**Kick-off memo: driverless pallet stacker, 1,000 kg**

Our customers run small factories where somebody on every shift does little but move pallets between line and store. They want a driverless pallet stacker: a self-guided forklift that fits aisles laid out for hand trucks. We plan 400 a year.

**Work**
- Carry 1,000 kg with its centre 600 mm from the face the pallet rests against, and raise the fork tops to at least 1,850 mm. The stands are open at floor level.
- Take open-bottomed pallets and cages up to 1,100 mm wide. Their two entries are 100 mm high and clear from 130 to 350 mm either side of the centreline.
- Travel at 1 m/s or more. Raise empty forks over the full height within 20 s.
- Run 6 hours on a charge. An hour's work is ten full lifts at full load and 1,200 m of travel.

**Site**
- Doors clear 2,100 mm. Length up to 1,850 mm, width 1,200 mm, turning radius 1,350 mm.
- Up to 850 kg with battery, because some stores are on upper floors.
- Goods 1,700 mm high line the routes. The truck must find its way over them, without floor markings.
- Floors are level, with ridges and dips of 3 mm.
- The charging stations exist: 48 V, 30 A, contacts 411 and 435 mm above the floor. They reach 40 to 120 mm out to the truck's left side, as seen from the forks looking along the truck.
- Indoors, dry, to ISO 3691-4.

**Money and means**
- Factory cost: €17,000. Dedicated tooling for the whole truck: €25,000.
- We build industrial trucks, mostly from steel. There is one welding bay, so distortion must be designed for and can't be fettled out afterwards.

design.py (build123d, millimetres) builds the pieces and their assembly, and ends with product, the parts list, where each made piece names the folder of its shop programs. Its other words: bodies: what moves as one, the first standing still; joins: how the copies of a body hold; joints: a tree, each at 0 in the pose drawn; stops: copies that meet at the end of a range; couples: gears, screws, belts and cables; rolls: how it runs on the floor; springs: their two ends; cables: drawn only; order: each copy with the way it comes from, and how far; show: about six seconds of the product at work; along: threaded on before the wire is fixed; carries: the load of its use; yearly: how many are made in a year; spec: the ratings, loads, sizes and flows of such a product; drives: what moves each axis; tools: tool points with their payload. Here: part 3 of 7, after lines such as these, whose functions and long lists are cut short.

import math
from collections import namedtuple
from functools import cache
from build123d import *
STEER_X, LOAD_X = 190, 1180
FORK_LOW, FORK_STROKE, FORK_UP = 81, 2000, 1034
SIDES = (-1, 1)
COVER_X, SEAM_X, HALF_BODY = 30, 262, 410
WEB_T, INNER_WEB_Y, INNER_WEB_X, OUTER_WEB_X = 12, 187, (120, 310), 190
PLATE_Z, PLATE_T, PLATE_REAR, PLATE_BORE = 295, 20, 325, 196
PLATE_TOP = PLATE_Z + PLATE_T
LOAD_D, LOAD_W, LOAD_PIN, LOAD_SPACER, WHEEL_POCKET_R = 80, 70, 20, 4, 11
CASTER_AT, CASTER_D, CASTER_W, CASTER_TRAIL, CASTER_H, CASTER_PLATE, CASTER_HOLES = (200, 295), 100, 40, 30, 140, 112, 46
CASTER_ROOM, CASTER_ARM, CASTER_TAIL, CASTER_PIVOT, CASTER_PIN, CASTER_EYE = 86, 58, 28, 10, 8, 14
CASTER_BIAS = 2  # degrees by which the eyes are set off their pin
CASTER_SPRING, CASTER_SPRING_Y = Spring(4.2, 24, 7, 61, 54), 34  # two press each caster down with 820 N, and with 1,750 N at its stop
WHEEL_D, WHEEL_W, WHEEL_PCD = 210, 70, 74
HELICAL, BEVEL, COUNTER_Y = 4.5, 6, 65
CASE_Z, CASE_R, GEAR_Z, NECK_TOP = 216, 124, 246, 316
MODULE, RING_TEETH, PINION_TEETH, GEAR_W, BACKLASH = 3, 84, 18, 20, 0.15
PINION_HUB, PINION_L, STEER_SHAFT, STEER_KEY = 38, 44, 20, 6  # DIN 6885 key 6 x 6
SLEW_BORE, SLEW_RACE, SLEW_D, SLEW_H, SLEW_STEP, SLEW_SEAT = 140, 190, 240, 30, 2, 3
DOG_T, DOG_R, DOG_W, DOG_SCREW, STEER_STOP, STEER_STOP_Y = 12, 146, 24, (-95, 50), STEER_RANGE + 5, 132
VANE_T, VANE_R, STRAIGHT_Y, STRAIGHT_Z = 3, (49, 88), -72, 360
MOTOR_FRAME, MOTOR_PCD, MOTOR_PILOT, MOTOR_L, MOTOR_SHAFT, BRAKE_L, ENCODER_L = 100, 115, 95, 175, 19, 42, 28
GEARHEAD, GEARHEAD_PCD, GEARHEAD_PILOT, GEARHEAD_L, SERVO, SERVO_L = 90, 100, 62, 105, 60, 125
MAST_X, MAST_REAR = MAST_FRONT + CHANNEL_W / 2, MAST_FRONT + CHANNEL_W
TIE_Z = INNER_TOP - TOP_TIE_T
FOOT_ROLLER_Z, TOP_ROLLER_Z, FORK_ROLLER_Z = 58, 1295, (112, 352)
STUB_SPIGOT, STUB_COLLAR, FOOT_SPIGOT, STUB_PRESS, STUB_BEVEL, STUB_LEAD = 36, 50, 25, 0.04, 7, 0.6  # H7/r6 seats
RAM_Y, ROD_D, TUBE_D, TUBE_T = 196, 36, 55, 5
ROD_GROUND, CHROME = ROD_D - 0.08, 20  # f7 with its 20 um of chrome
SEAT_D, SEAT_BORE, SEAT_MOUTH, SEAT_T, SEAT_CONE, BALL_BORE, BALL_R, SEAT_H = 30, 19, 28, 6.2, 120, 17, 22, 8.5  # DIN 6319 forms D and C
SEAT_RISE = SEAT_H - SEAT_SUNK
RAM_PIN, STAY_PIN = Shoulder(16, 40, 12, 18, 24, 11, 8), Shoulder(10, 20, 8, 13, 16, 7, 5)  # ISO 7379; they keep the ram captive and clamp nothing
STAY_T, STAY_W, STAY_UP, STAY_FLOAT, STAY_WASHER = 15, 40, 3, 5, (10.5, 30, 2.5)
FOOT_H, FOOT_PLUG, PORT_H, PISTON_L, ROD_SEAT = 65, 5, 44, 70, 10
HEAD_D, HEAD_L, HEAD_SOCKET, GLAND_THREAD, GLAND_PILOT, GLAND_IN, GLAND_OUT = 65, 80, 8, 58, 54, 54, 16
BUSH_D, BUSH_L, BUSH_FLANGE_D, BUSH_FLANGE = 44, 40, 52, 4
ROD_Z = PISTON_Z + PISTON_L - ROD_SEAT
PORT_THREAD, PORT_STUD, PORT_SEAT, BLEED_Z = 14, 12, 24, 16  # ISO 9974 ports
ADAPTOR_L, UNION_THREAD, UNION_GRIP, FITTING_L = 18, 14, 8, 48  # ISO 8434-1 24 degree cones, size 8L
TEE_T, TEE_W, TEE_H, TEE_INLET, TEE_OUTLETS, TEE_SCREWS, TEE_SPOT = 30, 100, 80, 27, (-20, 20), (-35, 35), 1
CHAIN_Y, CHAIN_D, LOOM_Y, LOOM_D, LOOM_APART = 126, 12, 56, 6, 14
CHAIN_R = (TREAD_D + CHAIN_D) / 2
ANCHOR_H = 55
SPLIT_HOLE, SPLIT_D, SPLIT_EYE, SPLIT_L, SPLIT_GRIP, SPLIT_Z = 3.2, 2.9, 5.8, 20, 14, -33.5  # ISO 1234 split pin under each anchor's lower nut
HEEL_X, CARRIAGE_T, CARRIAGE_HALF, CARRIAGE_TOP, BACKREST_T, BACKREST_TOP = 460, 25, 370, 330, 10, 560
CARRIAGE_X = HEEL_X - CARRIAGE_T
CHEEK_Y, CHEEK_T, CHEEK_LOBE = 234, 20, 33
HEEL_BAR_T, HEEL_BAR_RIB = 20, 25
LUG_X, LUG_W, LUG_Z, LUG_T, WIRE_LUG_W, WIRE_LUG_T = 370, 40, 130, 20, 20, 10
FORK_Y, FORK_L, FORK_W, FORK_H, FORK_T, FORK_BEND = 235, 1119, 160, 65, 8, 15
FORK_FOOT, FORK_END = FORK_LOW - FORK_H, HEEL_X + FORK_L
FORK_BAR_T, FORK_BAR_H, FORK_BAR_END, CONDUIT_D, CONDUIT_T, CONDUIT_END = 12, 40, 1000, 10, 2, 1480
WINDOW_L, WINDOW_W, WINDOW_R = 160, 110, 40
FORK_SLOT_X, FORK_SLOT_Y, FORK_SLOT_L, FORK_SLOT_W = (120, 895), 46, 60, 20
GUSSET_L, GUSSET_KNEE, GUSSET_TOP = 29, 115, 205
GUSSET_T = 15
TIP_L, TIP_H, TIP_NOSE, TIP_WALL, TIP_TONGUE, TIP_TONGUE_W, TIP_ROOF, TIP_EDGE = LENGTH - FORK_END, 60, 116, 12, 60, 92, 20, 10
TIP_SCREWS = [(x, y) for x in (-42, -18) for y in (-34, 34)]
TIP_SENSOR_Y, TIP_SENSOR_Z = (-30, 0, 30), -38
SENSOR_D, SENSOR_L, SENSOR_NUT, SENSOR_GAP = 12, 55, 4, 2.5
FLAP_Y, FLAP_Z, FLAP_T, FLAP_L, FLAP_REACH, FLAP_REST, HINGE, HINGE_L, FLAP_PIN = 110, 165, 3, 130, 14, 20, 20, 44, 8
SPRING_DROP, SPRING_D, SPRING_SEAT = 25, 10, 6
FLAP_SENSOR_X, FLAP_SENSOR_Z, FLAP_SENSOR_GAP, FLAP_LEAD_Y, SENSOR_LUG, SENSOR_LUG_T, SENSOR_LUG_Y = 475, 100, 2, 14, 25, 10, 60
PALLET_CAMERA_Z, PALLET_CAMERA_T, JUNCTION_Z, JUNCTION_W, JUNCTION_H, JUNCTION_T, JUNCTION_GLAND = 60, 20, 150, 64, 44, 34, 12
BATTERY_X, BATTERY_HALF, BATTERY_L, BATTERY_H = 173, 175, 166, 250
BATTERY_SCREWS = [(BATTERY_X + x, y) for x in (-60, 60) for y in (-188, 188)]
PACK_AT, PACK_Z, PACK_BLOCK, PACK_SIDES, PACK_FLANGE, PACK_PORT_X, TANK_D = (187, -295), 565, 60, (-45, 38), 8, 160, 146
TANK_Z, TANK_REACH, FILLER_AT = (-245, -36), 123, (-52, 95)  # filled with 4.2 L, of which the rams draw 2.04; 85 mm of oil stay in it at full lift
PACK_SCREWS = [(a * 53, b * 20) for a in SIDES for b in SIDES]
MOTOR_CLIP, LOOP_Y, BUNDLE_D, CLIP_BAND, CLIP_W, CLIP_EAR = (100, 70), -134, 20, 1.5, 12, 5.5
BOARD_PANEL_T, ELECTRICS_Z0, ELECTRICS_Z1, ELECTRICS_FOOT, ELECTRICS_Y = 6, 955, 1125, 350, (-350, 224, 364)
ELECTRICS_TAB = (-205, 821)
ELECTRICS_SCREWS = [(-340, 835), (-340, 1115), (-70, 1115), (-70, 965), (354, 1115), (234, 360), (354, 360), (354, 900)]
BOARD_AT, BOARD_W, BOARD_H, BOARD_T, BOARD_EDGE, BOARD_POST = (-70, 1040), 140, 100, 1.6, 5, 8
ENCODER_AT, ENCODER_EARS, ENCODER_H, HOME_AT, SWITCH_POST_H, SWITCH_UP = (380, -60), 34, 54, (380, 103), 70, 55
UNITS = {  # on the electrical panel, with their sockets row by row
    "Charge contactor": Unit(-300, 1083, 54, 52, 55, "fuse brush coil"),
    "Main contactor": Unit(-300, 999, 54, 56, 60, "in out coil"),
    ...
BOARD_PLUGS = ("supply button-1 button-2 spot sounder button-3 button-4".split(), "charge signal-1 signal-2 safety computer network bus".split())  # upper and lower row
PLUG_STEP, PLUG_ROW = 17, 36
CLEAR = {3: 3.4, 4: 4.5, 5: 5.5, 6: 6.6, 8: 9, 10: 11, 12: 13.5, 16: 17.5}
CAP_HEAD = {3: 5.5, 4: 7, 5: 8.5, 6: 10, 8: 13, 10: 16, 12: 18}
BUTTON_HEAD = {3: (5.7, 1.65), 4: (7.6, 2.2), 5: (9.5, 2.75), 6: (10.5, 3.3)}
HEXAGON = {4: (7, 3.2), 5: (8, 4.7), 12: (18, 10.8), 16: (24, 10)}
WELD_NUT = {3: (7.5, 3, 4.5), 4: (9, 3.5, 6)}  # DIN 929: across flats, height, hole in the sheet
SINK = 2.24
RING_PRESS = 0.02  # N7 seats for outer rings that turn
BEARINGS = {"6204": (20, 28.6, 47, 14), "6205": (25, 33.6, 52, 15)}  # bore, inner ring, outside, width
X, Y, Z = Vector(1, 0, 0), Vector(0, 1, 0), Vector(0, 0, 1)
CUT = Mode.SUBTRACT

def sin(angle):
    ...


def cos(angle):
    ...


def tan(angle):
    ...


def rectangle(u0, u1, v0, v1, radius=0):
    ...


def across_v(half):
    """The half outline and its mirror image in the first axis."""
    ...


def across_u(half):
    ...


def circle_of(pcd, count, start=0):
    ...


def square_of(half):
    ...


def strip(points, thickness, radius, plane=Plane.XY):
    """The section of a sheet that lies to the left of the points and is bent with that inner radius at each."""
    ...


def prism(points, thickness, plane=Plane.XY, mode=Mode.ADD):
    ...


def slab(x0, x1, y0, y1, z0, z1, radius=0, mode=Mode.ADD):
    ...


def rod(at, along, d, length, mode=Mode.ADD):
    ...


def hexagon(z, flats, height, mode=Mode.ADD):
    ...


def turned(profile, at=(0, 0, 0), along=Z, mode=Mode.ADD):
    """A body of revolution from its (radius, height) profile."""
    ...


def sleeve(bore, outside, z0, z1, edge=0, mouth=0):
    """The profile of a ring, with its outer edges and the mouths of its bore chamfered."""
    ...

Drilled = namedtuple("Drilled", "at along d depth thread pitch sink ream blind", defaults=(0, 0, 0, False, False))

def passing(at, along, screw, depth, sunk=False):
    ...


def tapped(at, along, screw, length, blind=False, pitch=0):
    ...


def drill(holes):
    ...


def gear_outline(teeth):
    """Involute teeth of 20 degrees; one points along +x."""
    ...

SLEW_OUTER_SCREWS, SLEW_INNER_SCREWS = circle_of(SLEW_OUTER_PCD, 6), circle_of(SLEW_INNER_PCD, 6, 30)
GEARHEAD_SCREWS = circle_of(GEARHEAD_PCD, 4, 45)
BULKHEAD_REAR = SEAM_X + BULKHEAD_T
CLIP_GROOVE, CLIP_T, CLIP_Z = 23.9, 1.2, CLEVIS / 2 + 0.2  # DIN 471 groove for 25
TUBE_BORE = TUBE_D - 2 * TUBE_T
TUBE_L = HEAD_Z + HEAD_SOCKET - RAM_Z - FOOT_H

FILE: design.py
@cache
def make_ram_tube():
    with BuildPart() as part:
        turned(sleeve(TUBE_BORE, TUBE_D, 0, TUBE_L))
    return part.part


GLAND_THREAD_L, GLAND_PITCH, GLAND_RELIEF, ORING_LEAD = 18, 1.5, 4, 3
RELIEF_Z = HEAD_L - GLAND_THREAD_L - GLAND_RELIEF
RAM_HEAD_BORE = [(TUBE_D / 2 + 0.1, 0), (TUBE_D / 2 + 0.1, HEAD_SOCKET), (TUBE_BORE / 2, HEAD_SOCKET), (TUBE_BORE / 2, HEAD_L - GLAND_IN - BUSH_FLANGE - 1), (GLAND_PILOT / 2, HEAD_L - GLAND_IN - BUSH_FLANGE - 1),
                 (GLAND_PILOT / 2, RELIEF_Z - ORING_LEAD), (GLAND_PILOT / 2 + ORING_LEAD * tan(20), RELIEF_Z), (GLAND_THREAD / 2 + 0.3, RELIEF_Z), (GLAND_THREAD / 2 + 0.3, HEAD_L - GLAND_THREAD_L),
                 (GLAND_THREAD / 2, HEAD_L - GLAND_THREAD_L), (GLAND_THREAD / 2, HEAD_L)]
BLEED_HOLES = [tapped((0, HEAD_D / 2, BLEED_Z), -Y, 8, (HEAD_D - TUBE_BORE) / 2 + 1, pitch=1)]


@cache
def make_ram_head():
    with BuildPart() as part:
        turned([*RAM_HEAD_BORE, (HEAD_D / 2 - 0.5, HEAD_L), (HEAD_D / 2, HEAD_L - 0.5), (HEAD_D / 2, 0)])
        drill(BLEED_HOLES)
    return part.part


STAY_END = BULKHEAD_REAR + STAY_FLOAT - MAST_X
STAY_HOLES = [tapped((STAY_END, 0, STAY_T / 2), X, STAY_PIN.thread, STAY_PIN.thread_l + 3, blind=True)]


@cache
def make_ram_stay():
    """Its screw floats 5 each way in the bulkhead: it keeps the ram from turning, and upright until the mast is on."""
    with BuildPart() as part:
        slab(STAY_END, 0, -STAY_W / 2, STAY_W / 2, 0, STAY_T)
        rod((0, 0, 0), Z, HEAD_D, STAY_T, CUT)
        drill(STAY_HOLES)
    return part.part


GLAND_BORE, GLAND_TOP = ROD_D + 0.3, GLAND_IN + GLAND_OUT
ORING_CORD, ORING_Z, ORING_GROOVE, ORING_WIDE = 2, 8, GLAND_PILOT - 3.2, 2.7
SEAL_W, SEAL_Z, WIPER_D, WIPER_W = 6.3, BUSH_L - BUSH_FLANGE, 46, 7  # ISO 5597 and ISO 6195 housings for a 36 rod
GLAND_OUTSIDE = [(GLAND_PILOT / 2 - 1.05, 0), (GLAND_PILOT / 2 - 0.05, 2), (GLAND_PILOT / 2 - 0.05, GLAND_IN - GLAND_THREAD_L - 1), (GLAND_THREAD / 2, GLAND_IN - GLAND_THREAD_L),
                 (GLAND_THREAD / 2, GLAND_IN), (HEAD_D / 2, GLAND_IN), (HEAD_D / 2, GLAND_TOP - 1), (HEAD_D / 2 - 1, GLAND_TOP)]
GLAND_SEAT = [(BUSH_D / 2 + 0.8, 0), (BUSH_D / 2, 1.5), (BUSH_D / 2, SEAL_Z + SEAL_W), (GLAND_BORE / 2, SEAL_Z + SEAL_W)]
GLAND_MOUTH = [(WIPER_D / 2 + 0.5, GLAND_TOP), (WIPER_D / 2, GLAND_TOP - 0.5), (WIPER_D / 2, GLAND_TOP - WIPER_W), (GLAND_BORE / 2, GLAND_TOP - WIPER_W)]
GLAND_HOLES = [Drilled(Vector(s * 28, 0, GLAND_TOP), -Z, 5, 7, blind=True) for s in SIDES]


@cache
def make_gland():
    with BuildPart() as part:
        turned([*GLAND_SEAT[::-1], *GLAND_OUTSIDE, *GLAND_MOUTH])
        turned(sleeve(ORING_GROOVE, HEAD_D, ORING_Z, ORING_Z + ORING_WIDE), mode=CUT)
        turned(sleeve(GLAND_PILOT - 0.4, HEAD_D + 1, GLAND_IN - 3, GLAND_IN), mode=CUT)
        drill(GLAND_HOLES)
    return part.part


PISTON_D, PISTON_SINK, PISTON_POCKET, PISTON_DISH, DISH_DEPTH = TUBE_BORE - 0.3, 34, 19.5, 39, 2
PISTON_HOLES = [Drilled(Vector(s * 16.5, 0, DISH_DEPTH), Z, 5, PISTON_L - ROD_SEAT - 5 - DISH_DEPTH, blind=True) for s in SIDES] + [Drilled(Vector(s * PISTON_D / 2, 0, PISTON_L - ROD_SEAT - 9), X * -s, 4, 5.2, blind=True) for s in SIDES]
PISTON_LAND = PISTON_L - ROD_SEAT - 14
PISTON_OUTSIDE = [(PISTON_D / 2 - 1, 0), (PISTON_D / 2, 1), (PISTON_D / 2, PISTON_LAND), (PISTON_D / 2 - 1.5, PISTON_LAND), (PISTON_D / 2 - 1.5, PISTON_L)]
PISTON_SEAT = [(ROD_D / 2 + 0.55, PISTON_L), (ROD_D / 2 + 0.05, PISTON_L - 0.5), (ROD_D / 2 + 0.05, PISTON_L - ROD_SEAT), (CLEAR[12] / 2, PISTON_L - ROD_SEAT)]
PISTON_RECESS = [(CLEAR[12] / 2, PISTON_SINK), (PISTON_POCKET / 2, PISTON_SINK), (PISTON_POCKET / 2, DISH_DEPTH), (PISTON_DISH / 2, DISH_DEPTH), (PISTON_DISH / 2, 0)]


@cache
def make_piston():
    """It guides the rod and stops it at the gland; oil passes through it, even when it sits on the foot, so the rod alone is the ram's area."""
    with BuildPart() as part:
        turned([*PISTON_RECESS, *PISTON_OUTSIDE, *PISTON_SEAT])
        drill(PISTON_HOLES)
    return part.part


ROD_L = TIE_Z - SEAT_RISE - ROD_Z
ROD_PROFILE = [(0, 0), (ROD_D / 2 - 0.5, 0), (ROD_GROUND / 2, 1.5), (ROD_GROUND / 2, ROD_L - 1.5), (ROD_D / 2 - 0.5, ROD_L), (0, ROD_L)]
ROD_HOLES = [tapped((0, 0, 0), Z, 12, 27, blind=True), tapped((0, 0, ROD_L), -Z, 12, 27, blind=True)]


@cache
def make_ram_rod():
    with BuildPart() as part:
        turned(ROD_PROFILE)
        drill(ROD_HOLES)
    return part.part


TEE_PORTS = [tapped(at, way, PORT_THREAD, PORT_STUD + 2.5, blind=True, pitch=1.5) for at, way in (*[((0, y, TEE_SPOT), Z) for y in TEE_OUTLETS], ((0, TEE_SPOT - TEE_W / 2, TEE_INLET), Y))]
TEE_WAYS = [*[Drilled(port.at, Z, 6, TEE_INLET - TEE_SPOT, blind=True) for port in TEE_PORTS[:2]], Drilled(TEE_PORTS[2].at, Y, 8, TEE_W / 2 + TEE_OUTLETS[1] + 3, blind=True)]
TEE_HOLES = [passing((TEE_T / 2, y, TEE_H - PLATE_T / 2), -X, 6, TEE_T) for y in TEE_SCREWS]


@cache
def make_oil_tee():
    """Each port has its ISO 9974 spot face for the adaptor's soft seal."""
    with BuildPart() as part:
        slab(-TEE_T / 2, TEE_T / 2, -TEE_W / 2, TEE_W / 2, 0, TEE_H)
        for port in TEE_PORTS:
            rod(port.at, -port.along, PORT_SEAT, TEE_SPOT, CUT)
        drill(TEE_WAYS + TEE_PORTS + TEE_HOLES)
    return part.part


# ---------------------------------------------------------------- steering

RING_BORE = [(SLEW_BORE / 2 + 1, 0), (SLEW_BORE / 2, 1), (SLEW_BORE / 2, GEAR_W)]
RING_HOLES = [passing((*at, GEAR_W), -Z, 8, GEAR_W) for at in SLEW_INNER_SCREWS]


@cache
def make_steering_ring():
    with BuildPart() as part:
        extrude(gear_outline(RING_TEETH), GEAR_W, dir=Z)
        turned([(0, 0), *RING_BORE, (0, GEAR_W)], mode=CUT)
        drill(RING_HOLES)
    return part.part


KEYWAY_TO = STEER_SHAFT / 2 + 2.8
PINION_NECK = [(PINION_HUB / 2, GEAR_W), (PINION_HUB / 2, PINION_L - 1), (PINION_HUB / 2 - 1, PINION_L)]
PINION_BORE = [(STEER_SHAFT / 2, 0), (STEER_SHAFT / 2, PINION_L - 0.5), (STEER_SHAFT / 2 + 0.5, PINION_L)]
PINION_HOLES = [tapped((PINION_HUB / 2, 0, PINION_L - 10), -X, 6, PINION_HUB / 2 - KEYWAY_TO + 1)]


@cache
def make_steering_pinion():
    with BuildPart() as part:
        extrude(gear_outline(PINION_TEETH), GEAR_W, dir=Z)
        turned([(0, GEAR_W), *PINION_NECK, (0, PINION_L)])
        turned([(0, 0), *PINION_BORE, (0, PINION_L)], mode=CUT)
        slab(0, KEYWAY_TO, -STEER_KEY / 2, STEER_KEY / 2, 0, PINION_L, mode=CUT)
        drill(PINION_HOLES)
    return part.part


DOG_SCREWS = [(DOG_SCREW[0], s * DOG_SCREW[1]) for s in SIDES]
DOG_HOLES = [passing((*at, 0), Z, 10, DOG_T) for at in DOG_SCREWS]


@cache
def make_steering_dog():
    """Under the gearbox; it meets a stop 5 degrees past each end of the steering's range, before the motor's cables are taut."""
    x, y = DOG_SCREW
    with BuildPart() as part:
        prism(across_v([(x + 15, y + 15, 10), (x - 15, y + 15, 10), (-CASE_R - 4, DOG_W / 2, 5), (-DOG_R, DOG_W / 2, 2)]), DOG_T)
        drill(DOG_HOLES)
    return part.part


@cache
def make_steering_stop():
    face = lambda y: (y * tan(STEER_STOP - 90) + DOG_W / 2 / cos(STEER_STOP - 90), y)
    toe, heel = face(STEER_STOP_Y), face(INNER_WEB_Y)
    with BuildPart() as part:
        prism([toe, (toe[0] + 20, toe[1], 5), (heel[0] + 40, heel[1]), heel], DOG_T)
    return part.part


STRAIGHT_AT = (SEAM_X - SWITCH_UP, STRAIGHT_Y)
MOTOR_SCREWS = circle_of(MOTOR_PCD, 4, 45)


@cache
def make_steering_vane():
    """Half a ring on the traction motor's flange; its edge passes under a switch when the wheel runs straight."""
    edge = Vector(STRAIGHT_AT[0] - STEER_X, STRAIGHT_AT[1])
    with BuildPart() as part:
        turned(sleeve(2 * VANE_R[0], 2 * VANE_R[1], 0, VANE_T))
        split(bisect_by=Plane((0, 0, 0), z_dir=Z.cross(edge)))
        drill([passing((*at, 0), Z, 6, VANE_T) for at in MOTOR_SCREWS if at[0] > 0])
    return part.part


# ---------------------------------------------------------------- carriage and forks

CAMERA_EARS, JUNCTION_EARS = 52, 39
PALLET_CAMERA_SCREWS = [(s * CAMERA_EARS, PALLET_CAMERA_Z) for s in SIDES]
JUNCTION_SCREWS = [(LOOM_Y + s * JUNCTION_EARS, JUNCTION_Z) for s in SIDES]
CARRIAGE_HOLES = [tapped((*at, 0), Z, 5, 12, blind=True) for at in PALLET_CAMERA_SCREWS + JUNCTION_SCREWS]
CARRIAGE_HOLES += [Drilled(Vector(s * FLAP_LEAD_Y, FLAP_SENSOR_Z, CARRIAGE_T), -Z, 12, CARRIAGE_T, sink=14) for s in SIDES]
CARRIAGE_HOLES += [Drilled(Vector(s * FLAP_Y, FLAP_Z - SPRING_DROP, CARRIAGE_T), -Z, SPRING_D + 1, SPRING_SEAT, blind=True) for s in SIDES]
ARCH_IN, ARCH_OUT = FORK_Y - FORK_W / 2 + FORK_T, FORK_Y + FORK_W / 2 - FORK_T
LEG_ARCH = [(ARCH_IN, FORK_FOOT), (ARCH_IN, FORK_LOW - FORK_T, FORK_BEND), (ARCH_OUT, FORK_LOW - FORK_T, FORK_BEND), (ARCH_OUT, FORK_FOOT)]


@cache
def make_carriage_plate():
    half = [*LEG_ARCH, (CARRIAGE_HALF, FORK_FOOT, 8), (CARRIAGE_HALF, CARRIAGE_TOP)]
    with BuildPart() as part:
        prism(across_u(half), CARRIAGE_T)
        prism(rectangle(-38, 38, PALLET_CAMERA_Z - 14, PALLET_CAMERA_Z + 14, 10), CARRIAGE_T, mode=CUT)
        drill(CARRIAGE_HOLES)
    return part.part


@cache
def make_heel_bar():
    """It doubles the carriage plate over a leg's arch and outside it, where the fork's moment enters."""
    near, far = ARCH_IN - 15, ARCH_OUT + HEEL_BAR_RIB
    with BuildPart() as part:
        prism([(near, FORK_LOW - FORK_T, 8), *LEG_ARCH[2:], (far, FORK_FOOT), (far, LUG_Z, 15), (near, LUG_Z, 8)], HEEL_BAR_T)
    return part.part


@cache
def make_backrest():
    with BuildPart() as part:
        prism(across_u([(CARRIAGE_HALF, CARRIAGE_TOP), (CARRIAGE_HALF, BACKREST_TOP, 15)]), BACKREST_T)
    return part.part


@cache
def make_cheek():
    """Its lower lobe hangs in front of the low tie. Its fillet on the heel bar is 8 and is carried round the lower edge, where the toe is ground."""
    front, rear, foot, top, r = MAST_X - CHEEK_LOBE, MAST_X + CHEEK_LOBE, FORK_ROLLER_Z[0] - CHEEK_LOBE, FORK_ROLLER_Z[1] + CHEEK_LOBE, CHEEK_LOBE - 3
    with BuildPart() as part:
        prism([(front, foot, r), (rear, foot, r), (rear, LUG_Z, 15), (CARRIAGE_X, LUG_Z), (CARRIAGE_X, CARRIAGE_TOP), (rear, CARRIAGE_TOP, 4), (rear, top, r), (front, top, r)], CHEEK_T)
        for z in FORK_ROLLER_Z:
            turned(sleeve(0, STUB_SPIGOT, 0, CHEEK_T, -STUB_LEAD), (MAST_X, z, 0), mode=CUT)
    return part.part

LUG_HOLES = [passing((MAST_X + CHAIN_R, 0, LUG_T), -Z, 12, LUG_T)]


@cache
def make_chain_lug():
    with BuildPart() as part:
        prism(across_v([(LUG_X - 2, LUG_W / 2, 15), (CARRIAGE_X, LUG_W / 2)]), LUG_T)
        drill(LUG_HOLES)
    return part.part


WIRE_LUG_HOLES = [tapped((ENCODER_AT[0], 0, 0), Z, 5, WIRE_LUG_T)]


@cache
def make_wire_lug():
    with BuildPart() as part:
        slab(LUG_X, CARRIAGE_X, -WIRE_LUG_W / 2, WIRE_LUG_W / 2, 0, WIRE_LUG_T)
        drill(WIRE_LUG_HOLES)
    return part.part


FORK_HOLES = [passing((FORK_L + x, y, 0), -Z, 6, FORK_T, sunk=True) for x, y in TIP_SCREWS]
FORK_WINDOW = rectangle(LOAD_X - HEEL_X - WINDOW_L / 2, LOAD_X - HEEL_X + WINDOW_L / 2, -WINDOW_W / 2, WINDOW_W / 2, WINDOW_R)
FORK_SLOTS = [rectangle(x - FORK_SLOT_L / 2, x + FORK_SLOT_L / 2, y - FORK_SLOT_W / 2, y + FORK_SLOT_W / 2, 8) for x in FORK_SLOT_X for y in (-FORK_SLOT_Y, FORK_SLOT_Y)]


@cache
def make_fork():
    half = FORK_W / 2
    with BuildPart() as part:
        extrude(strip([(half, -FORK_H), (half, 0), (-half, 0), (-half, -FORK_H)], FORK_T, FORK_BEND, Plane.YZ), FORK_L, dir=X)
        for opening in (FORK_WINDOW, *FORK_SLOTS):
            prism(opening, FORK_T, Plane.XY.offset(-FORK_T), CUT)
        drill(FORK_HOLES)
    return part.part


@cache
def make_fork_bar():
    """One is welded inside each wall of a fork and on through the carriage plate; with them the heel works at 86 MPa."""
    with BuildPart() as part:
        slab(CARRIAGE_X, FORK_BAR_END, -FORK_BAR_T / 2, FORK_BAR_T / 2, 0, FORK_BAR_H)
    return part.part


CONDUIT_X, CONDUIT_Z = CARRIAGE_X + 5, FORK_FOOT + FORK_BAR_H + CONDUIT_D / 2
CONDUIT_Y = ARCH_IN + FORK_BEND - math.sqrt((FORK_BEND - CONDUIT_D / 2) ** 2 - (CONDUIT_Z - FORK_LOW + FORK_T + FORK_BEND) ** 2)
CONDUIT_MOUTHS = [Drilled(Z * z, way, CONDUIT_D - 2 * CONDUIT_T, 2, sink=CONDUIT_D - 2) for z, way in ((0, Z), (CONDUIT_END - CONDUIT_X, -Z))]


@cache
def make_fork_conduit():
    """It lies on the inner bar, in the fork's bend, and carries the lead of the tip's sensors."""
    with BuildPart() as part:
        turned(sleeve(CONDUIT_D - 2 * CONDUIT_T, CONDUIT_D, 0, CONDUIT_END - CONDUIT_X))
        drill(CONDUIT_MOUTHS)
    return part.part


@cache
def make_gusset():
    """The groove between it and the fork's bend is welded full, and the weld's front toe is ground; the fillet beside a flap is 3."""
    with BuildPart() as part:
        prism([(0, FORK_FOOT), (GUSSET_L, FORK_FOOT), (GUSSET_L, GUSSET_KNEE, 20), (4, GUSSET_TOP), (0, GUSSET_TOP)], GUSSET_T)
    return part.part


TIP_OUTLINE = across_v([(-TIP_TONGUE, TIP_TONGUE_W / 2, 5), (0, TIP_TONGUE_W / 2, 11), (0, FORK_W / 2), (TIP_L, TIP_NOSE / 2, 14)])
TIP_CROWN = across_v([(-TIP_L / 4, FORK_W / 2 + (FORK_W - TIP_NOSE) / 8), TIP_OUTLINE[3]])
TIP_POCKET = across_v([(-30, FORK_W / 2 - 5), (TIP_L - TIP_WALL, TIP_NOSE / 2 - 8, 11)])
TIP_HOLES = [tapped((x, y, -FORK_T), -Z, 6, TIP_ROOF - FORK_T) for x, y in TIP_SCREWS]
TIP_SENSOR_HOLES = [tapped((TIP_L, y, TIP_SENSOR_Z), -X, SENSOR_D, TIP_WALL, pitch=1) for y in TIP_SENSOR_Y]


@cache
def make_fork_tip():
    with BuildPart() as part:
        prism(TIP_CROWN, TIP_H, Plane.XY.offset(-TIP_H))
        fillet([e for e in part.edges().group_by(Axis.Z)[-1] if e.center().X > 0], TIP_EDGE)
        slab(-TIP_L, 0, -FORK_W, FORK_W, -TIP_H, 0, mode=CUT)
        prism(across_v([*TIP_OUTLINE[:2], (0, FORK_W / 2 - TIP_EDGE), (1, FORK_W / 2 - TIP_EDGE)]), TIP_ROOF - FORK_T, Plane.XY.offset(-TIP_ROOF))
        prism(TIP_POCKET, TIP_H - TIP_ROOF, Plane.XY.offset(-TIP_H), CUT)
        drill(TIP_HOLES + TIP_SENSOR_HOLES)
    return part.part


HINGE_HOLES = [Drilled(Vector(0, -HINGE_L / 2, 0), Y, FLAP_PIN + 0.2, HINGE_L)]
FLAP_HALF = HINGE_L / 2 + 0.5 + FLAP_T
STUD_DROP = SPRING_DROP + 5.5
FLAP_HOLES = [Drilled(Vector(0, -FLAP_HALF, 0), Y, FLAP_PIN + 0.2, 2 * FLAP_HALF), Drilled(Vector(FLAP_REACH + FLAP_T, 0, -STUD_DROP), -X, 4, FLAP_T)]


@cache
def make_hinge_block():
    with BuildPart() as part:
        slab(-HINGE / 2, HINGE / 2, -HINGE_L / 2, HINGE_L / 2, -HINGE / 2, HINGE / 2)
        drill(HINGE_HOLES)
    return part.part


SENSOR_LUG_HOLES = [tapped((FLAP_SENSOR_X - HEEL_X, -SENSOR_LUG_T / 2, 0), Y, SENSOR_D, SENSOR_LUG_T, pitch=1)]


@cache
def make_sensor_lug():
    with BuildPart() as part:
        slab(0, SENSOR_LUG, -SENSOR_LUG_T / 2, SENSOR_LUG_T / 2, -SENSOR_LUG / 2, SENSOR_LUG / 2)
        drill(SENSOR_LUG_HOLES)
    return part.part


@cache
def make_pallet_flap():
    """Its inner cheek slides across the switch's face, and trips it 18 mm before the pallet meets the gussets."""
    back, face, top = -HINGE / 2, FLAP_REACH + FLAP_T, HINGE
    heel = [(back, -back * tan(FLAP_REST / 2), -back), ((back + top * sin(FLAP_REST)) / cos(FLAP_REST), top)]
    with BuildPart() as part:
        extrude(strip([(back, -FLAP_HALF), (face, -FLAP_HALF), (face, FLAP_HALF), (back, FLAP_HALF)], FLAP_T, FLAP_T, Plane.XY.offset(-FLAP_L)), FLAP_L + top, dir=Z)
        prism([(back - 1, back), (back, back), *heel, (back - 1, top)], FORK_W, Plane.XZ.offset(-FORK_W / 2), CUT)
        drill(FLAP_HOLES)
    return part.part


# ---------------------------------------------------------------- electrical panel and board

UNIT_EAR, UNIT_FOOT = 7, 3
BOARD_SCREWS = [(a * (BOARD_W / 2 - BOARD_EDGE), b * (BOARD_H / 2 - BOARD_EDGE)) for a in (-1, 0, 1) for b in SIDES]


def unit_screws(unit):
    return [(unit.y + s * (unit.width / 2 - 8), unit.z + s * (unit.height / 2 + UNIT_EAR)) for s in SIDES]


UNIT_SEATS = [at for unit in UNITS.values() for at in unit_screws(unit)]
BOARD_SEATS = [(BOARD_AT[0] + u, BOARD_AT[1] + v) for u, v in BOARD_SCREWS]
ELECTRICS_HOLES = [tapped((*at, 0), Z, 4, BOARD_PANEL_T) for at in UNIT_SEATS] + [tapped((*at, 0), Z, 3, BOARD_PANEL_T) for at in BOARD_SEATS]


@cache
def make_electrical_panel():
    near, step, far = ELECTRICS_Y
    with BuildPart() as part:
        prism([(near, ELECTRICS_TAB[1], 5), (*ELECTRICS_TAB, 5), (ELECTRICS_TAB[0], ELECTRICS_Z0, 10), (step, ELECTRICS_Z0, 10),
               (step, ELECTRICS_FOOT, 5), (far, ELECTRICS_FOOT, 5), (far, ELECTRICS_Z1, 5), (near, ELECTRICS_Z1, 5)], BOARD_PANEL_T)
        drill(ELECTRICS_HOLES + [passing((*at, 0), Z, 6, BOARD_PANEL_T) for at in ELECTRICS_SCREWS])
    return part.part


BOARD_HOLE = 3.2


def board_plug(use):
    row = next(k for k, uses in enumerate(BOARD_PLUGS) if use in uses)
    return (3 - BOARD_PLUGS[row].index(use)) * PLUG_STEP, PLUG_ROW * (1 - 2 * row)


@cache
def make_output_board():
    with BuildPart() as part:
        prism(rectangle(-BOARD_W / 2, BOARD_W / 2, -BOARD_H / 2, BOARD_H / 2), BOARD_T)
        drill([Drilled(Vector(at), Z, BOARD_HOLE, BOARD_T) for at in BOARD_SCREWS])
    return part.part


# ---------------------------------------------------------------- standard parts

@cache
def make_screw(name):
    standard, size = name.split()
    d, length = (float(v) for v in size.lstrip("M").split("x"))
    r, tip = d / 2, min(0.12 * d, 0.6)
    shank = [(0, -length), (r - tip, -length), (r, tip - length)]
    with BuildPart() as part:
        if standard == "ISO4762":
            head, top = CAP_HEAD[d] / 2, d
            turned([*shank, (r, 0), (head, 0), (head, 0.9 * d), (head - 0.1 * d, d), (0, d)])
        elif standard == "ISO10642":
            head, top = SINK * r, 0
            turned([*shank, (r, r - head), (head, 0), (0, 0)])
        elif standard == "ISO4026":
            top = 0
            turned([*shank, (r, 0), (0, 0)])
        elif standard == "ISO4017":
            turned([*shank, (r, 0), (0, 0)])
            hexagon(0, *HEXAGON[d])
        else:
            across, top = BUTTON_HEAD[d]
            turned([*shank, (r, 0), (across / 2, 0), (across / 2, 0.15 * top), (0.45 * across, 0.4 * top), (0.34 * across, 0.76 * top), (0.2 * across, top), (0, top)])
        if standard != "ISO4017":
            key = {"ISO4762": 0.8, "ISO4026": 0.5}.get(standard, 0.6) * d
            hexagon(top - 0.45 * d, key, 0.45 * d, CUT)
    return part.part


@cache
def make_shoulder_screw(pin):
    r, end = pin.thread / 2, -pin.length - pin.thread_l
    with BuildPart() as part:
        turned([(0, end), (r - 0.6, end), (r, end + 0.6), (r, -pin.length), (pin.d / 2, -pin.length), (pin.d / 2, 0), (pin.head / 2, 0), (pin.head / 2, pin.head_h, 1), (0, pin.head_h)])
        hexagon(pin.head_h / 2, pin.key, pin.head_h, CUT)
    return part.part


SEAT_APEX = SEAT_T - SEAT_MOUTH / 2 / tan(SEAT_CONE / 2)


@cache
def make_conical_seat():
    with BuildPart() as part:
        turned(sleeve(SEAT_BORE, SEAT_D, 0, SEAT_T, 0.4))
        turned([(0, SEAT_APEX), (SEAT_MOUTH / 2, SEAT_T), (0, SEAT_T)], mode=CUT)
    return part.part


@cache
def make_spherical_washer():
    """Built as it lies in its seat."""
    with BuildPart() as part:
        turned(sleeve(BALL_BORE, SEAT_D, 0, SEAT_H))
        with Locations((0, 0, SEAT_APEX + BALL_R / sin(SEAT_CONE / 2))):
            Sphere(BALL_R, mode=Mode.INTERSECT)
    return part.part


@cache
def make_nut(d, flats=0, height=0):
    with BuildPart() as part:
        hexagon(0, *((flats, height) if flats else HEXAGON[d]))
        rod((0, 0, 0), Z, d, 2 * d, CUT)
    return part.part


@cache
def make_weld_nut(d):
    flats, height, hole = WELD_NUT[d]
    with BuildPart() as part:
        hexagon(0, flats, height)
        rod((0, 0, 0), -Z, hole - 0.1, 0.6)
        rod((0, 0, -1), Z, d, 2 * d, CUT)
    return part.part


@cache
def make_ring(bore, outside, width, edge=0, mouth=0):
    with BuildPart() as part:
        turned(sleeve(bore, outside, 0, width, edge, mouth))
    return part.part


def make_bearing(number, ring):
    bore, race, outside, width = BEARINGS[number]
    return make_ring(bore, race, width, mouth=0.6) if ring == "inner" else make_ring(race + 0.1, outside, width, edge=0.6)


@cache
def make_circlip():
    with BuildPart() as part:
        turned(sleeve(CLIP_GROOVE, 31, 0, CLIP_T))
        slab(0, 20, -2, 2, 0, CLIP_T, mode=CUT)
    return part.part


@cache
def make_guide_bush():
    with BuildPart() as part:
        turned(sleeve(ROD_D + 0.08, BUSH_D + 0.05, 0, SEAL_Z))  # pressed in, its bore closes to H8
        turned(sleeve(ROD_D + 0.08, BUSH_FLANGE_D, -BUSH_FLANGE, 0))
    return part.part


@cache
def make_o_ring():
    with BuildPart() as part:
        Torus((ORING_GROOVE + GLAND_PILOT) / 4, ORING_CORD / 2)
    return part.part


@cache
def make_flap_pin():
    with BuildPart() as part:
        turned([(0, -FLAP_HALF - 2), (6, -FLAP_HALF - 2), (6, -FLAP_HALF), (FLAP_PIN / 2, -FLAP_HALF), (FLAP_PIN / 2, FLAP_HALF + 0.2), (3, FLAP_HALF + 0.2), (3, FLAP_HALF + 0.95),
                (FLAP_PIN / 2, FLAP_HALF + 0.95), (FLAP_PIN / 2, FLAP_HALF + 3), (0, FLAP_HALF + 3)])
    return part.part


@cache
def make_e_clip():
    with BuildPart() as part:
        turned(sleeve(6, 12, 0, 0.7))
        slab(0, 7, -2.5, 2.5, 0, 0.7, mode=CUT)
    return part.part


@cache
def make_spring(spring):
    with BuildPart() as part:
        turned(sleeve(spring.outer - 2 * spring.wire, spring.outer, 0, spring.fitted))
    return part.part


@cache
def make_clinch_stud():
    with BuildPart() as part:
        rod((0, 0, 0), Z, 4, 10)
    return part.part


@cache
def make_board_post():
    with BuildPart() as part:
        hexagon(0, 5.5, BOARD_POST)
        rod((0, 0, 0), -Z, 3, 5)
        rod((0, 0, BOARD_POST), -Z, 3, 6, CUT)
    return part.part


@cache
def make_wire_eye():
    with BuildPart() as part:
        turned([(0, -10), (2.5, -10), (2.5, 0), (5.5, 0), (5.5, 1), (3, 2.2), (0, 2.2)])
        with Locations(Pos(0, 0, 9.2) * Rot(90, 0, 45)):
            Torus(7.2, 1.8)
    return part.part


@cache
def make_chain_anchor():
    with BuildPart() as part:
        slab(-8, 8, -13, 13, ANCHOR_H - 30, ANCHOR_H, 2)
        slab(-8, 8, -6.5, 6.5, ANCHOR_H - 20, ANCHOR_H, mode=CUT)
        rod((0, 0, ANCHOR_H - 30), -Z, 12, ANCHOR_H + 8)
        rod((0, -15, ANCHOR_H - 9), Y, 5, 30)
        rod((0, -SPLIT_GRIP / 2, SPLIT_Z), Y, SPLIT_HOLE, SPLIT_GRIP, CUT)
    return part.part


@cache
def make_split_pin():
    """Its legs are spread once it is through the anchor, and the nut that carries the chain can't run off."""
    wire = 2
    with BuildPart() as part:
        rod((0, 0, -SPLIT_GRIP / 2), Z, SPLIT_D, SPLIT_GRIP)
        with Locations(Pos(0, 0, (SPLIT_GRIP + SPLIT_D) / 2) * Rot(90, 0, 0)):
            Torus((SPLIT_EYE - wire) / 2, wire / 2)
        for s in SIDES:
            rod((0, 0, -SPLIT_GRIP / 2), X * s - Z, wire, SPLIT_L - SPLIT_GRIP)
    return part.part


@cache
def make_grommet(hole, bore, wall):
    seat = hole / 2 + 0.2
    with BuildPart() as part:
        turned([(bore / 2, -wall), (seat - 0.6, -wall), (seat, 1 - wall), (seat, 0), (seat + 3, 0), (seat + 3, 3, 1), (bore / 2, 3)])
    return part.part


def clip_screw(bore):
    """Where a P-clip's screw meets its post, from the middle of the cable."""
    return Vector(bore / 2 + CLIP_BAND + CLIP_EAR, bore / 2 + CLIP_BAND)


@cache
def make_p_clip(bore):
    screw = clip_screw(bore)
    with BuildPart() as part:
        slab(0, screw.X + CLIP_W / 2, screw.Y - 2 * CLIP_BAND, screw.Y, -CLIP_W / 2, CLIP_W / 2)
        rod((0, 0, -CLIP_W / 2), Z, bore + 2 * CLIP_BAND, CLIP_W)
        rod((0, 0, -CLIP_W / 2), Z, bore, CLIP_W, CUT)
        drill([passing(screw, -Y, 5, 2 * CLIP_BAND)])
    return part.part


@cache
def make_hose_fitting():
    with BuildPart() as part:
        rod((0, 0, 0), -Z, PORT_THREAD, PORT_STUD)
        hexagon(0, 19, 8)
        rod((0, 0, 8), Z, UNION_THREAD, ADAPTOR_L - 8)
        turned([(0, -PORT_STUD), (3, -PORT_STUD), (3, ADAPTOR_L - 5), (5 - 5 * tan(12), ADAPTOR_L - 5), (5, ADAPTOR_L), (0, ADAPTOR_L)], mode=CUT)
    return part.part


@cache
def make_hose_end():
    """A sealing cone, its swivel nut and the crimped ferrule; z = 0 is the adaptor's mouth."""
    length = FITTING_L - ADAPTOR_L
    with BuildPart() as part:
        hexagon(-UNION_GRIP, 17, 15)
        rod((0, 0, 0.5), -Z, UNION_THREAD, UNION_GRIP + 0.5, CUT)
        turned([(0, -4), (5 - 4 * tan(12), -4), (5, 0), (5, 9), (8, 9), (8, length), (0, length)])
        rod((0, 0, -4), Z, 6, length + 4, CUT)
    return part.part


@cache
def make_bleed_valve():
    with BuildPart() as part:
        turned([(0, -8), (4, -8), (4, 1), (2.5, 6), (2.5, 9), (3.2, 10), (2, 13), (0, 13)])
        hexagon(1, 9, 5)
    return part.part


# ---------------------------------------------------------------- wheels and drive unit

@cache
def make_load_wheel():
    seat, width = BEARINGS["6204"][2] - RING_PRESS, BEARINGS["6204"][3]
    with BuildPart() as part:
        turned(across_v([(seat / 2 - 3, LOAD_W / 2 - width), (seat / 2, LOAD_W / 2 - width), (seat / 2, LOAD_W / 2), (LOAD_D / 2, LOAD_W / 2, 3)]))
    return part.part


CASTER_RACE = 16


@cache
def make_caster_plate():
    with BuildPart() as part:
        slab(-CASTER_PLATE / 2, CASTER_PLATE / 2, -CASTER_PLATE / 2, CASTER_PLATE / 2, -5, 0, 12)
        turned([(0, -5), (34, -5), (34, -11), (8, -11), (8, -CASTER_RACE - 6), (14, -CASTER_RACE - 6), (14, -CASTER_RACE - 10), (0, -CASTER_RACE - 10)])
        drill([passing((*at, 0), -Z, 8, 5) for at in square_of(CASTER_HOLES)])
    return part.part


CASTER_AXLE, CASTER_HINGE, CASTER_SEAT = CASTER_D / 2 - CASTER_H, CASTER_TRAIL - CASTER_ARM, -CASTER_RACE - 5.95
CASTER_SIDE, CASTER_T = CASTER_W / 2 + 1, 5
SPRING_GUIDE = CASTER_SPRING.outer - 2 * CASTER_SPRING.wire - 2


@cache
def make_caster_fork():
    leg, stop, wide = CASTER_SIDE + CASTER_T + 0.1, CASTER_HINGE - CASTER_TAIL, CASTER_SPRING_Y + 13
    with BuildPart() as part:
        slab(-36, CASTER_TRAIL + 13, -wide, wide, CASTER_SEAT, -CASTER_RACE, 13)
        rod((0, 0, CASTER_SEAT), Z, 68, -11.05 - CASTER_SEAT)
        rod((0, 0, CASTER_SEAT), Z, 16.1, CASTER_RACE, CUT)
        for y in (-leg, leg + CASTER_T):
            prism([(-34, CASTER_SEAT), (10, CASTER_SEAT), (CASTER_HINGE + 10, CASTER_AXLE - 12, 10), (stop - 10, CASTER_AXLE - 12, 10), (stop - 10, CASTER_AXLE + 10, 10)], CASTER_T, Plane.XZ.offset(-y))
        for x, d in ((CASTER_HINGE, CASTER_PIVOT), (stop, CASTER_PIN)):
            rod((x, -leg - CASTER_T - 2, CASTER_AXLE), Y, d, 2 * (leg + CASTER_T + 2))
        for s in SIDES:
            rod((CASTER_TRAIL, s * CASTER_SPRING_Y, CASTER_SEAT), -Z, SPRING_GUIDE, 6)
    return part.part


@cache
def make_caster_arm():
    """It swings on the fork's pivot against two springs; the eyes in its tail meet the fork's second pin at both ends of the travel."""
    stop, seat, outside = CASTER_HINGE - CASTER_TAIL, CASTER_SEAT - CASTER_SPRING.fitted, CASTER_SIDE + CASTER_T
    with BuildPart() as part:
        for y in (-CASTER_SIDE, outside):
            prism(rectangle(stop - 13, CASTER_TRAIL + 13, CASTER_AXLE - 13, CASTER_AXLE + 13, 10), CASTER_T, Plane.XZ.offset(-y))
        for s in SIDES:
            rod((CASTER_TRAIL, s * CASTER_SPRING_Y, seat), -Z, CASTER_SPRING.outer + 1, CASTER_T)
            rod((CASTER_TRAIL, s * CASTER_SPRING_Y, seat), Z, SPRING_GUIDE, 6)
        rod((CASTER_TRAIL, -outside - 3, CASTER_AXLE), Y, 12, 2 * outside + 6)
        for reach, d in ((0, CASTER_PIVOT + 0.1), (CASTER_TAIL, CASTER_EYE)):
            rod((CASTER_HINGE - reach * cos(CASTER_BIAS), -outside, CASTER_AXLE + reach * sin(CASTER_BIAS)), Y, d, 2 * outside, CUT)
    return part.part


@cache
def make_caster_wheel():
    with BuildPart() as part:
        turned(across_v([(6.05, CASTER_W / 2 + 0.9), (12, CASTER_W / 2 + 0.9), (12, CASTER_W / 2 - 4), (36, CASTER_W / 2 - 4), (38, CASTER_W / 2), (CASTER_D / 2, CASTER_W / 2, 5)]))
    return part.part


AXLE_Z, HUB_Y, CASE_Y = WHEEL_D / 2, 8, (40, 96)
WHEEL_SCREWS = circle_of(WHEEL_PCD, 5, 90)
GEARBOX_HOLES = [tapped((*at, GEAR_Z), -Z, 8, 16) for at in SLEW_INNER_SCREWS] + [tapped((*at, NECK_TOP), -Z, 6, 16) for at in MOTOR_SCREWS]
GEARBOX_HOLES += [tapped((*at, CASE_Z), Z, 10, 20) for at in DOG_SCREWS]
OUTPUT_HOLES = [tapped((x, HUB_Y, z), Y, 10, 18) for x, z in WHEEL_SCREWS]
INPUT_R = COUNTER_Y / (HELICAL + 1)
BEVEL_R, HELICAL_Z = 60, (CASE_Z + 3, CASE_Z + 11)
SHAFT_Z = NECK_TOP - 40
INPUT_BEARING = [(15, GEAR_Z), (22, GEAR_Z), (22, GEAR_Z + 16), (15, GEAR_Z + 16)]


@cache
def make_drive_wheel():
    r, half = WHEEL_D / 2, WHEEL_W / 2
    with BuildPart() as part:
        turned([(20, HUB_Y - 14), (68, HUB_Y - 14, 6), (72, -half), (r, -half, 6), (r, half, 6), (72, half), (68, HUB_Y, 6), (20, HUB_Y)], along=Y)
        drill([passing((x, HUB_Y, z), -Y, 10, 14) for x, z in WHEEL_SCREWS])
    return part.part


@cache
def make_gearbox_housing():
    near, far = CASE_Y
    with BuildPart() as part:
        rod((0, near, AXLE_Z), Y, 2 * BEVEL_R + 24, far - near)
        slab(-50, 50, near, far, AXLE_Z, CASE_Z, 12)
        turned([(0, CASE_Z), (CASE_R, CASE_Z), (CASE_R, GEAR_Z - 4), (92, GEAR_Z - 4), (92, GEAR_Z), (SLEW_BORE / 2 - 0.03, GEAR_Z), (SLEW_BORE / 2 - 0.03, NECK_TOP - 1), (SLEW_BORE / 2 - 1, NECK_TOP), (0, NECK_TOP)])
        rod((0, near + 7, AXLE_Z), Y, 2 * BEVEL_R + 6, far - near - 18, CUT)
        rod((0, near, AXLE_Z), Y, 40.1, far - near - 4, CUT)
        rod((0, COUNTER_Y, AXLE_Z + BEVEL_R - 14), Z, 22.1, GEAR_Z - 8 - AXLE_Z - BEVEL_R + 14, CUT)
        rod((0, COUNTER_Y, HELICAL_Z[0] - 1), Z, 2 * (COUNTER_Y - INPUT_R) + 3, HELICAL_Z[1] - HELICAL_Z[0] + 2, CUT)
        rod((0, 0, HELICAL_Z[0] - 1), Z, 30.1, NECK_TOP, CUT)
        rod((0, 0, GEAR_Z - 0.05), Z, 44.1, 16.1, CUT)
        rod((0, 0, NECK_TOP), -Z, MOTOR_PILOT + 0.05, 4, CUT)
        drill(GEARBOX_HOLES)
    return part.part


@cache
def make_gearbox_input():
    with BuildPart() as part:
        turned([(0, HELICAL_Z[0]), (INPUT_R - 0.1, HELICAL_Z[0]), (INPUT_R - 0.1, HELICAL_Z[1] + 2), (15, HELICAL_Z[1] + 2), *INPUT_BEARING, (15, NECK_TOP - 8),
                (MOTOR_SHAFT / 2 + 0.01, NECK_TOP - 8), (MOTOR_SHAFT / 2 + 0.01, SHAFT_Z), (0, SHAFT_Z)])
        slab(0, MOTOR_SHAFT / 2 + 2.8, -3, 3, SHAFT_Z, NECK_TOP, mode=CUT)
    return part.part


@cache
def make_gearbox_countershaft():
    wheel, low = COUNTER_Y - INPUT_R - 0.1, AXLE_Z + BEVEL_R
    with BuildPart() as part:
        turned([(0, low - 13), (BEVEL_R / BEVEL - 2, low - 13), (BEVEL_R / BEVEL - 0.2, low), (BEVEL_R / BEVEL - 0.2, low + 4), (11, low + 4), (11, HELICAL_Z[0]), (wheel, HELICAL_Z[0]), (wheel, HELICAL_Z[1]), (11, HELICAL_Z[1]), (11, GEAR_Z - 8.1), (0, GEAR_Z - 8.1)])
    return part.part


@cache
def make_gearbox_output():
    face = COUNTER_Y - BEVEL_R / BEVEL
    with BuildPart() as part:
        turned([(0, HUB_Y - 8), (19.95, HUB_Y - 8), (19.95, HUB_Y), (50, HUB_Y), (50, HUB_Y + 18), (20, HUB_Y + 18), (20, CASE_Y[0] + 7.1), (BEVEL_R, CASE_Y[0] + 7.1), (BEVEL_R, face), (BEVEL_R - 13, face + 1.8),
                (20, face + 1.8), (20, CASE_Y[1] - 4.1), (0, CASE_Y[1] - 4.1)], along=Y)
        drill(OUTPUT_HOLES)
    return part.part


MOTOR_FLANGE = 10
MOTOR_TOP = MOTOR_L + BRAKE_L + ENCODER_L
MOTOR_PLUGS = [(-14, -16), (-14, 16), (16, 0)]


@cache
def make_traction_stator():
    half = MOTOR_FRAME / 2
    with BuildPart() as part:
        slab(-half, half, -half, half, 0, MOTOR_FLANGE, 9)
        rod((0, 0, -3), Z, MOTOR_PILOT, MOTOR_L + 3)
        rod((0, 0, 20), Z, 54, MOTOR_L - 40, CUT)
        rod((0, 0, -3), Z, MOTOR_SHAFT + 1.1, MOTOR_L + 3, CUT)
        drill([passing((*at, 0), Z, 6, MOTOR_FLANGE) for at in MOTOR_SCREWS])
    return part.part


@cache
def make_traction_rotor():
    r, end = MOTOR_SHAFT / 2, SHAFT_Z + 1 - NECK_TOP
    with BuildPart() as part:
        turned([(0, end), (r, end), (r, -5), (r + 0.5, -5), (r + 0.5, 20.1), (26.5, 20.1), (26.5, MOTOR_L - 20.1), (r + 0.5, MOTOR_L - 20.1), (r + 0.5, MOTOR_L + BRAKE_L), (4, MOTOR_L + BRAKE_L), (4, MOTOR_TOP - 10), (0, MOTOR_TOP - 10)])
        slab(0, r + 2.5, -2.98, 2.98, end + 2, -10)
    return part.part


@cache
def make_traction_brake():
    with BuildPart() as part:
        turned([(MOTOR_SHAFT / 2 + 0.6, 0), (46, 0), (46, 6), (43, 6), (43, 10), (46, 10), (46, BRAKE_L), (MOTOR_SHAFT / 2 + 0.6, BRAKE_L)])
    return part.part


@cache
def make_traction_encoder():
    with BuildPart() as part:
        turned([(12, 0), (40, 0), (40, ENCODER_L, 4), (0, ENCODER_L), (0, ENCODER_L - 9), (4.1, ENCODER_L - 9), (4.1, 1), (12, 1)])
        for at in MOTOR_PLUGS:
            rod((*at, ENCODER_L), Z, 18, 10)
    return part.part


SLEW_OUTER_HOLES = [tapped((*at, SLEW_H), -Z, 8, SLEW_H - SLEW_STEP) for at in SLEW_OUTER_SCREWS]


def raceway(radius):
    return [(radius, SLEW_H / 2 - 5), (radius + 5, SLEW_H / 2), (radius, SLEW_H / 2 + 5)]


@cache
def make_slewing_inner():
    r = SLEW_RACE / 2 - 0.03
    with BuildPart() as part:
        turned([(SLEW_BORE / 2, 0), (r, 0), *raceway(r), (r, SLEW_H), (SLEW_BORE / 2, SLEW_H)])
        drill([passing((*at, 0), Z, 8, SLEW_H) for at in SLEW_INNER_SCREWS])
    return part.part


@cache
def make_slewing_outer():
    r, top = SLEW_RACE / 2 + 0.03, SLEW_H + SLEW_STEP
    with BuildPart() as part:
        turned([(r, SLEW_STEP), *raceway(r), (r, top), (SLEW_D / 2 - 1, top), (SLEW_D / 2, top - 1), (SLEW_D / 2, SLEW_STEP)])
        drill([h._replace(at=h.at + Z * SLEW_STEP) for h in SLEW_OUTER_HOLES])
    return part.part


GEARHEAD_TOP = GEARHEAD_L + SERVO_L
SERVO_PLUGS = (GEARHEAD_TOP - 50, GEARHEAD_TOP - 18)
PINION_Z = GEAR_Z + 1


@cache
def make_steering_motor():
    half, servo = GEARHEAD / 2, SERVO / 2
    with BuildPart() as part:
        slab(-half, half, -half, half, 0, MOTOR_FLANGE, 8)
        rod((0, 0, -8), Z, GEARHEAD_PILOT, 8)
        rod((0, 0, 0), Z, GEARHEAD - 8, GEARHEAD_L - 20)
        slab(-servo, servo, -servo, servo, GEARHEAD_L - 20, GEARHEAD_TOP, 9)
        for z in SERVO_PLUGS:
            slab(-servo - 12, -servo, -9, 9, z - 8, z + 8, 2)
        rod((0, 0, -8), Z, 25.1, 40, CUT)
        rod((0, 0, 26), Z, 60, 8, CUT)
        drill([passing((*at, 0), Z, 6, MOTOR_FLANGE) for at in GEARHEAD_SCREWS])
    return part.part


@cache
def make_steering_shaft():
    shoulder, end = PINION_Z + PINION_L - PLATE_TOP, PINION_Z + 3 - PLATE_TOP
    with BuildPart() as part:
        turned([(0, end), (STEER_SHAFT / 2 - 1, end), (STEER_SHAFT / 2 - 0.01, end + 1), (STEER_SHAFT / 2 - 0.01, shoulder), (12.5, shoulder), (12.5, 26.05), (29, 26.05), (29, 33.95), (0, 33.95)])
        slab(0, KEYWAY_TO - 0.3, -STEER_KEY / 2 + 0.01, STEER_KEY / 2 - 0.01, end + 3, shoulder - 3)
    return part.part


# ---------------------------------------------------------------- supply, sensors, lamps and controls

PACK_REAR = SEAM_X - PACK_AT[0]
PACK_HOLES = [tapped((PACK_PORT_X - PACK_AT[0], PACK_SIDES[1], 0), -Y, PORT_THREAD, PORT_STUD + 2.5, pitch=1.5), *[passing((PACK_REAR, *at), -X, 8, PACK_FLANGE) for at in PACK_SCREWS]]
PACK_TOP, VALVE_Y = 240, 16


@cache
def make_power_pack():
    half, (bottom, top) = PACK_BLOCK / 2, TANK_Z
    with BuildPart() as part:
        prism(across_u([(TANK_D / 2, -TANK_D / 2, TANK_D / 2 - 1), (TANK_D / 2, TANK_REACH, 20)]), top - bottom, Plane.XY.offset(bottom))
        fillet(part.edges().group_by(Axis.Z)[0], 12)
        rod((*FILLER_AT, top), Z, 28, 18)
        slab(-PACK_BLOCK, PACK_REAR, *PACK_SIDES, -half, half, 3)
        slab(PACK_REAR - PACK_FLANGE, PACK_REAR, -PACK_BLOCK - 3, PACK_BLOCK + 3, -half, half)
        rod((0, 0, top), Z, 112, -half - top)
        turned([(0, half), (50, half), (50, half + 16), (57, half + 16), (57, PACK_TOP - 14), (52, PACK_TOP - 14), (52, PACK_TOP, 4), (0, PACK_TOP)])
        rod((-PACK_BLOCK, VALVE_Y, 0), -X, 36, 36)
        rod((-PACK_BLOCK, -20, 0), -X, 22, 18)
        for s in SIDES:
            rod((0, s * 22, PACK_TOP), Z, 14, 12)
        drill(PACK_HOLES)
    return part.part


BATTERY_PLUG_X, BATTERY_PLUGS = 112, (-44, -100, -72, 140)


@cache
def make_battery():
    half = BATTERY_L / 2
    with BuildPart() as part:
        slab(-half, half, -BATTERY_HALF, BATTERY_HALF, 0, BATTERY_H, 6)
        slab(-half + 8, half - 8, -BATTERY_HALF - 24, BATTERY_HALF + 24, 0, 4, 5)
        slab(-half - 1, half + 1, -BATTERY_HALF - 1, BATTERY_HALF + 1, BATTERY_H - 22, BATTERY_H, 7)
        for y in BATTERY_PLUGS:
            rod((BATTERY_PLUG_X - BATTERY_X, y, BATTERY_H), Z, 18, 12)
        drill([passing((x - BATTERY_X, y, 0), Z, 6, 4) for x, y in BATTERY_SCREWS])
    return part.part


SOCKET, SOCKET_OUT = 13, 8
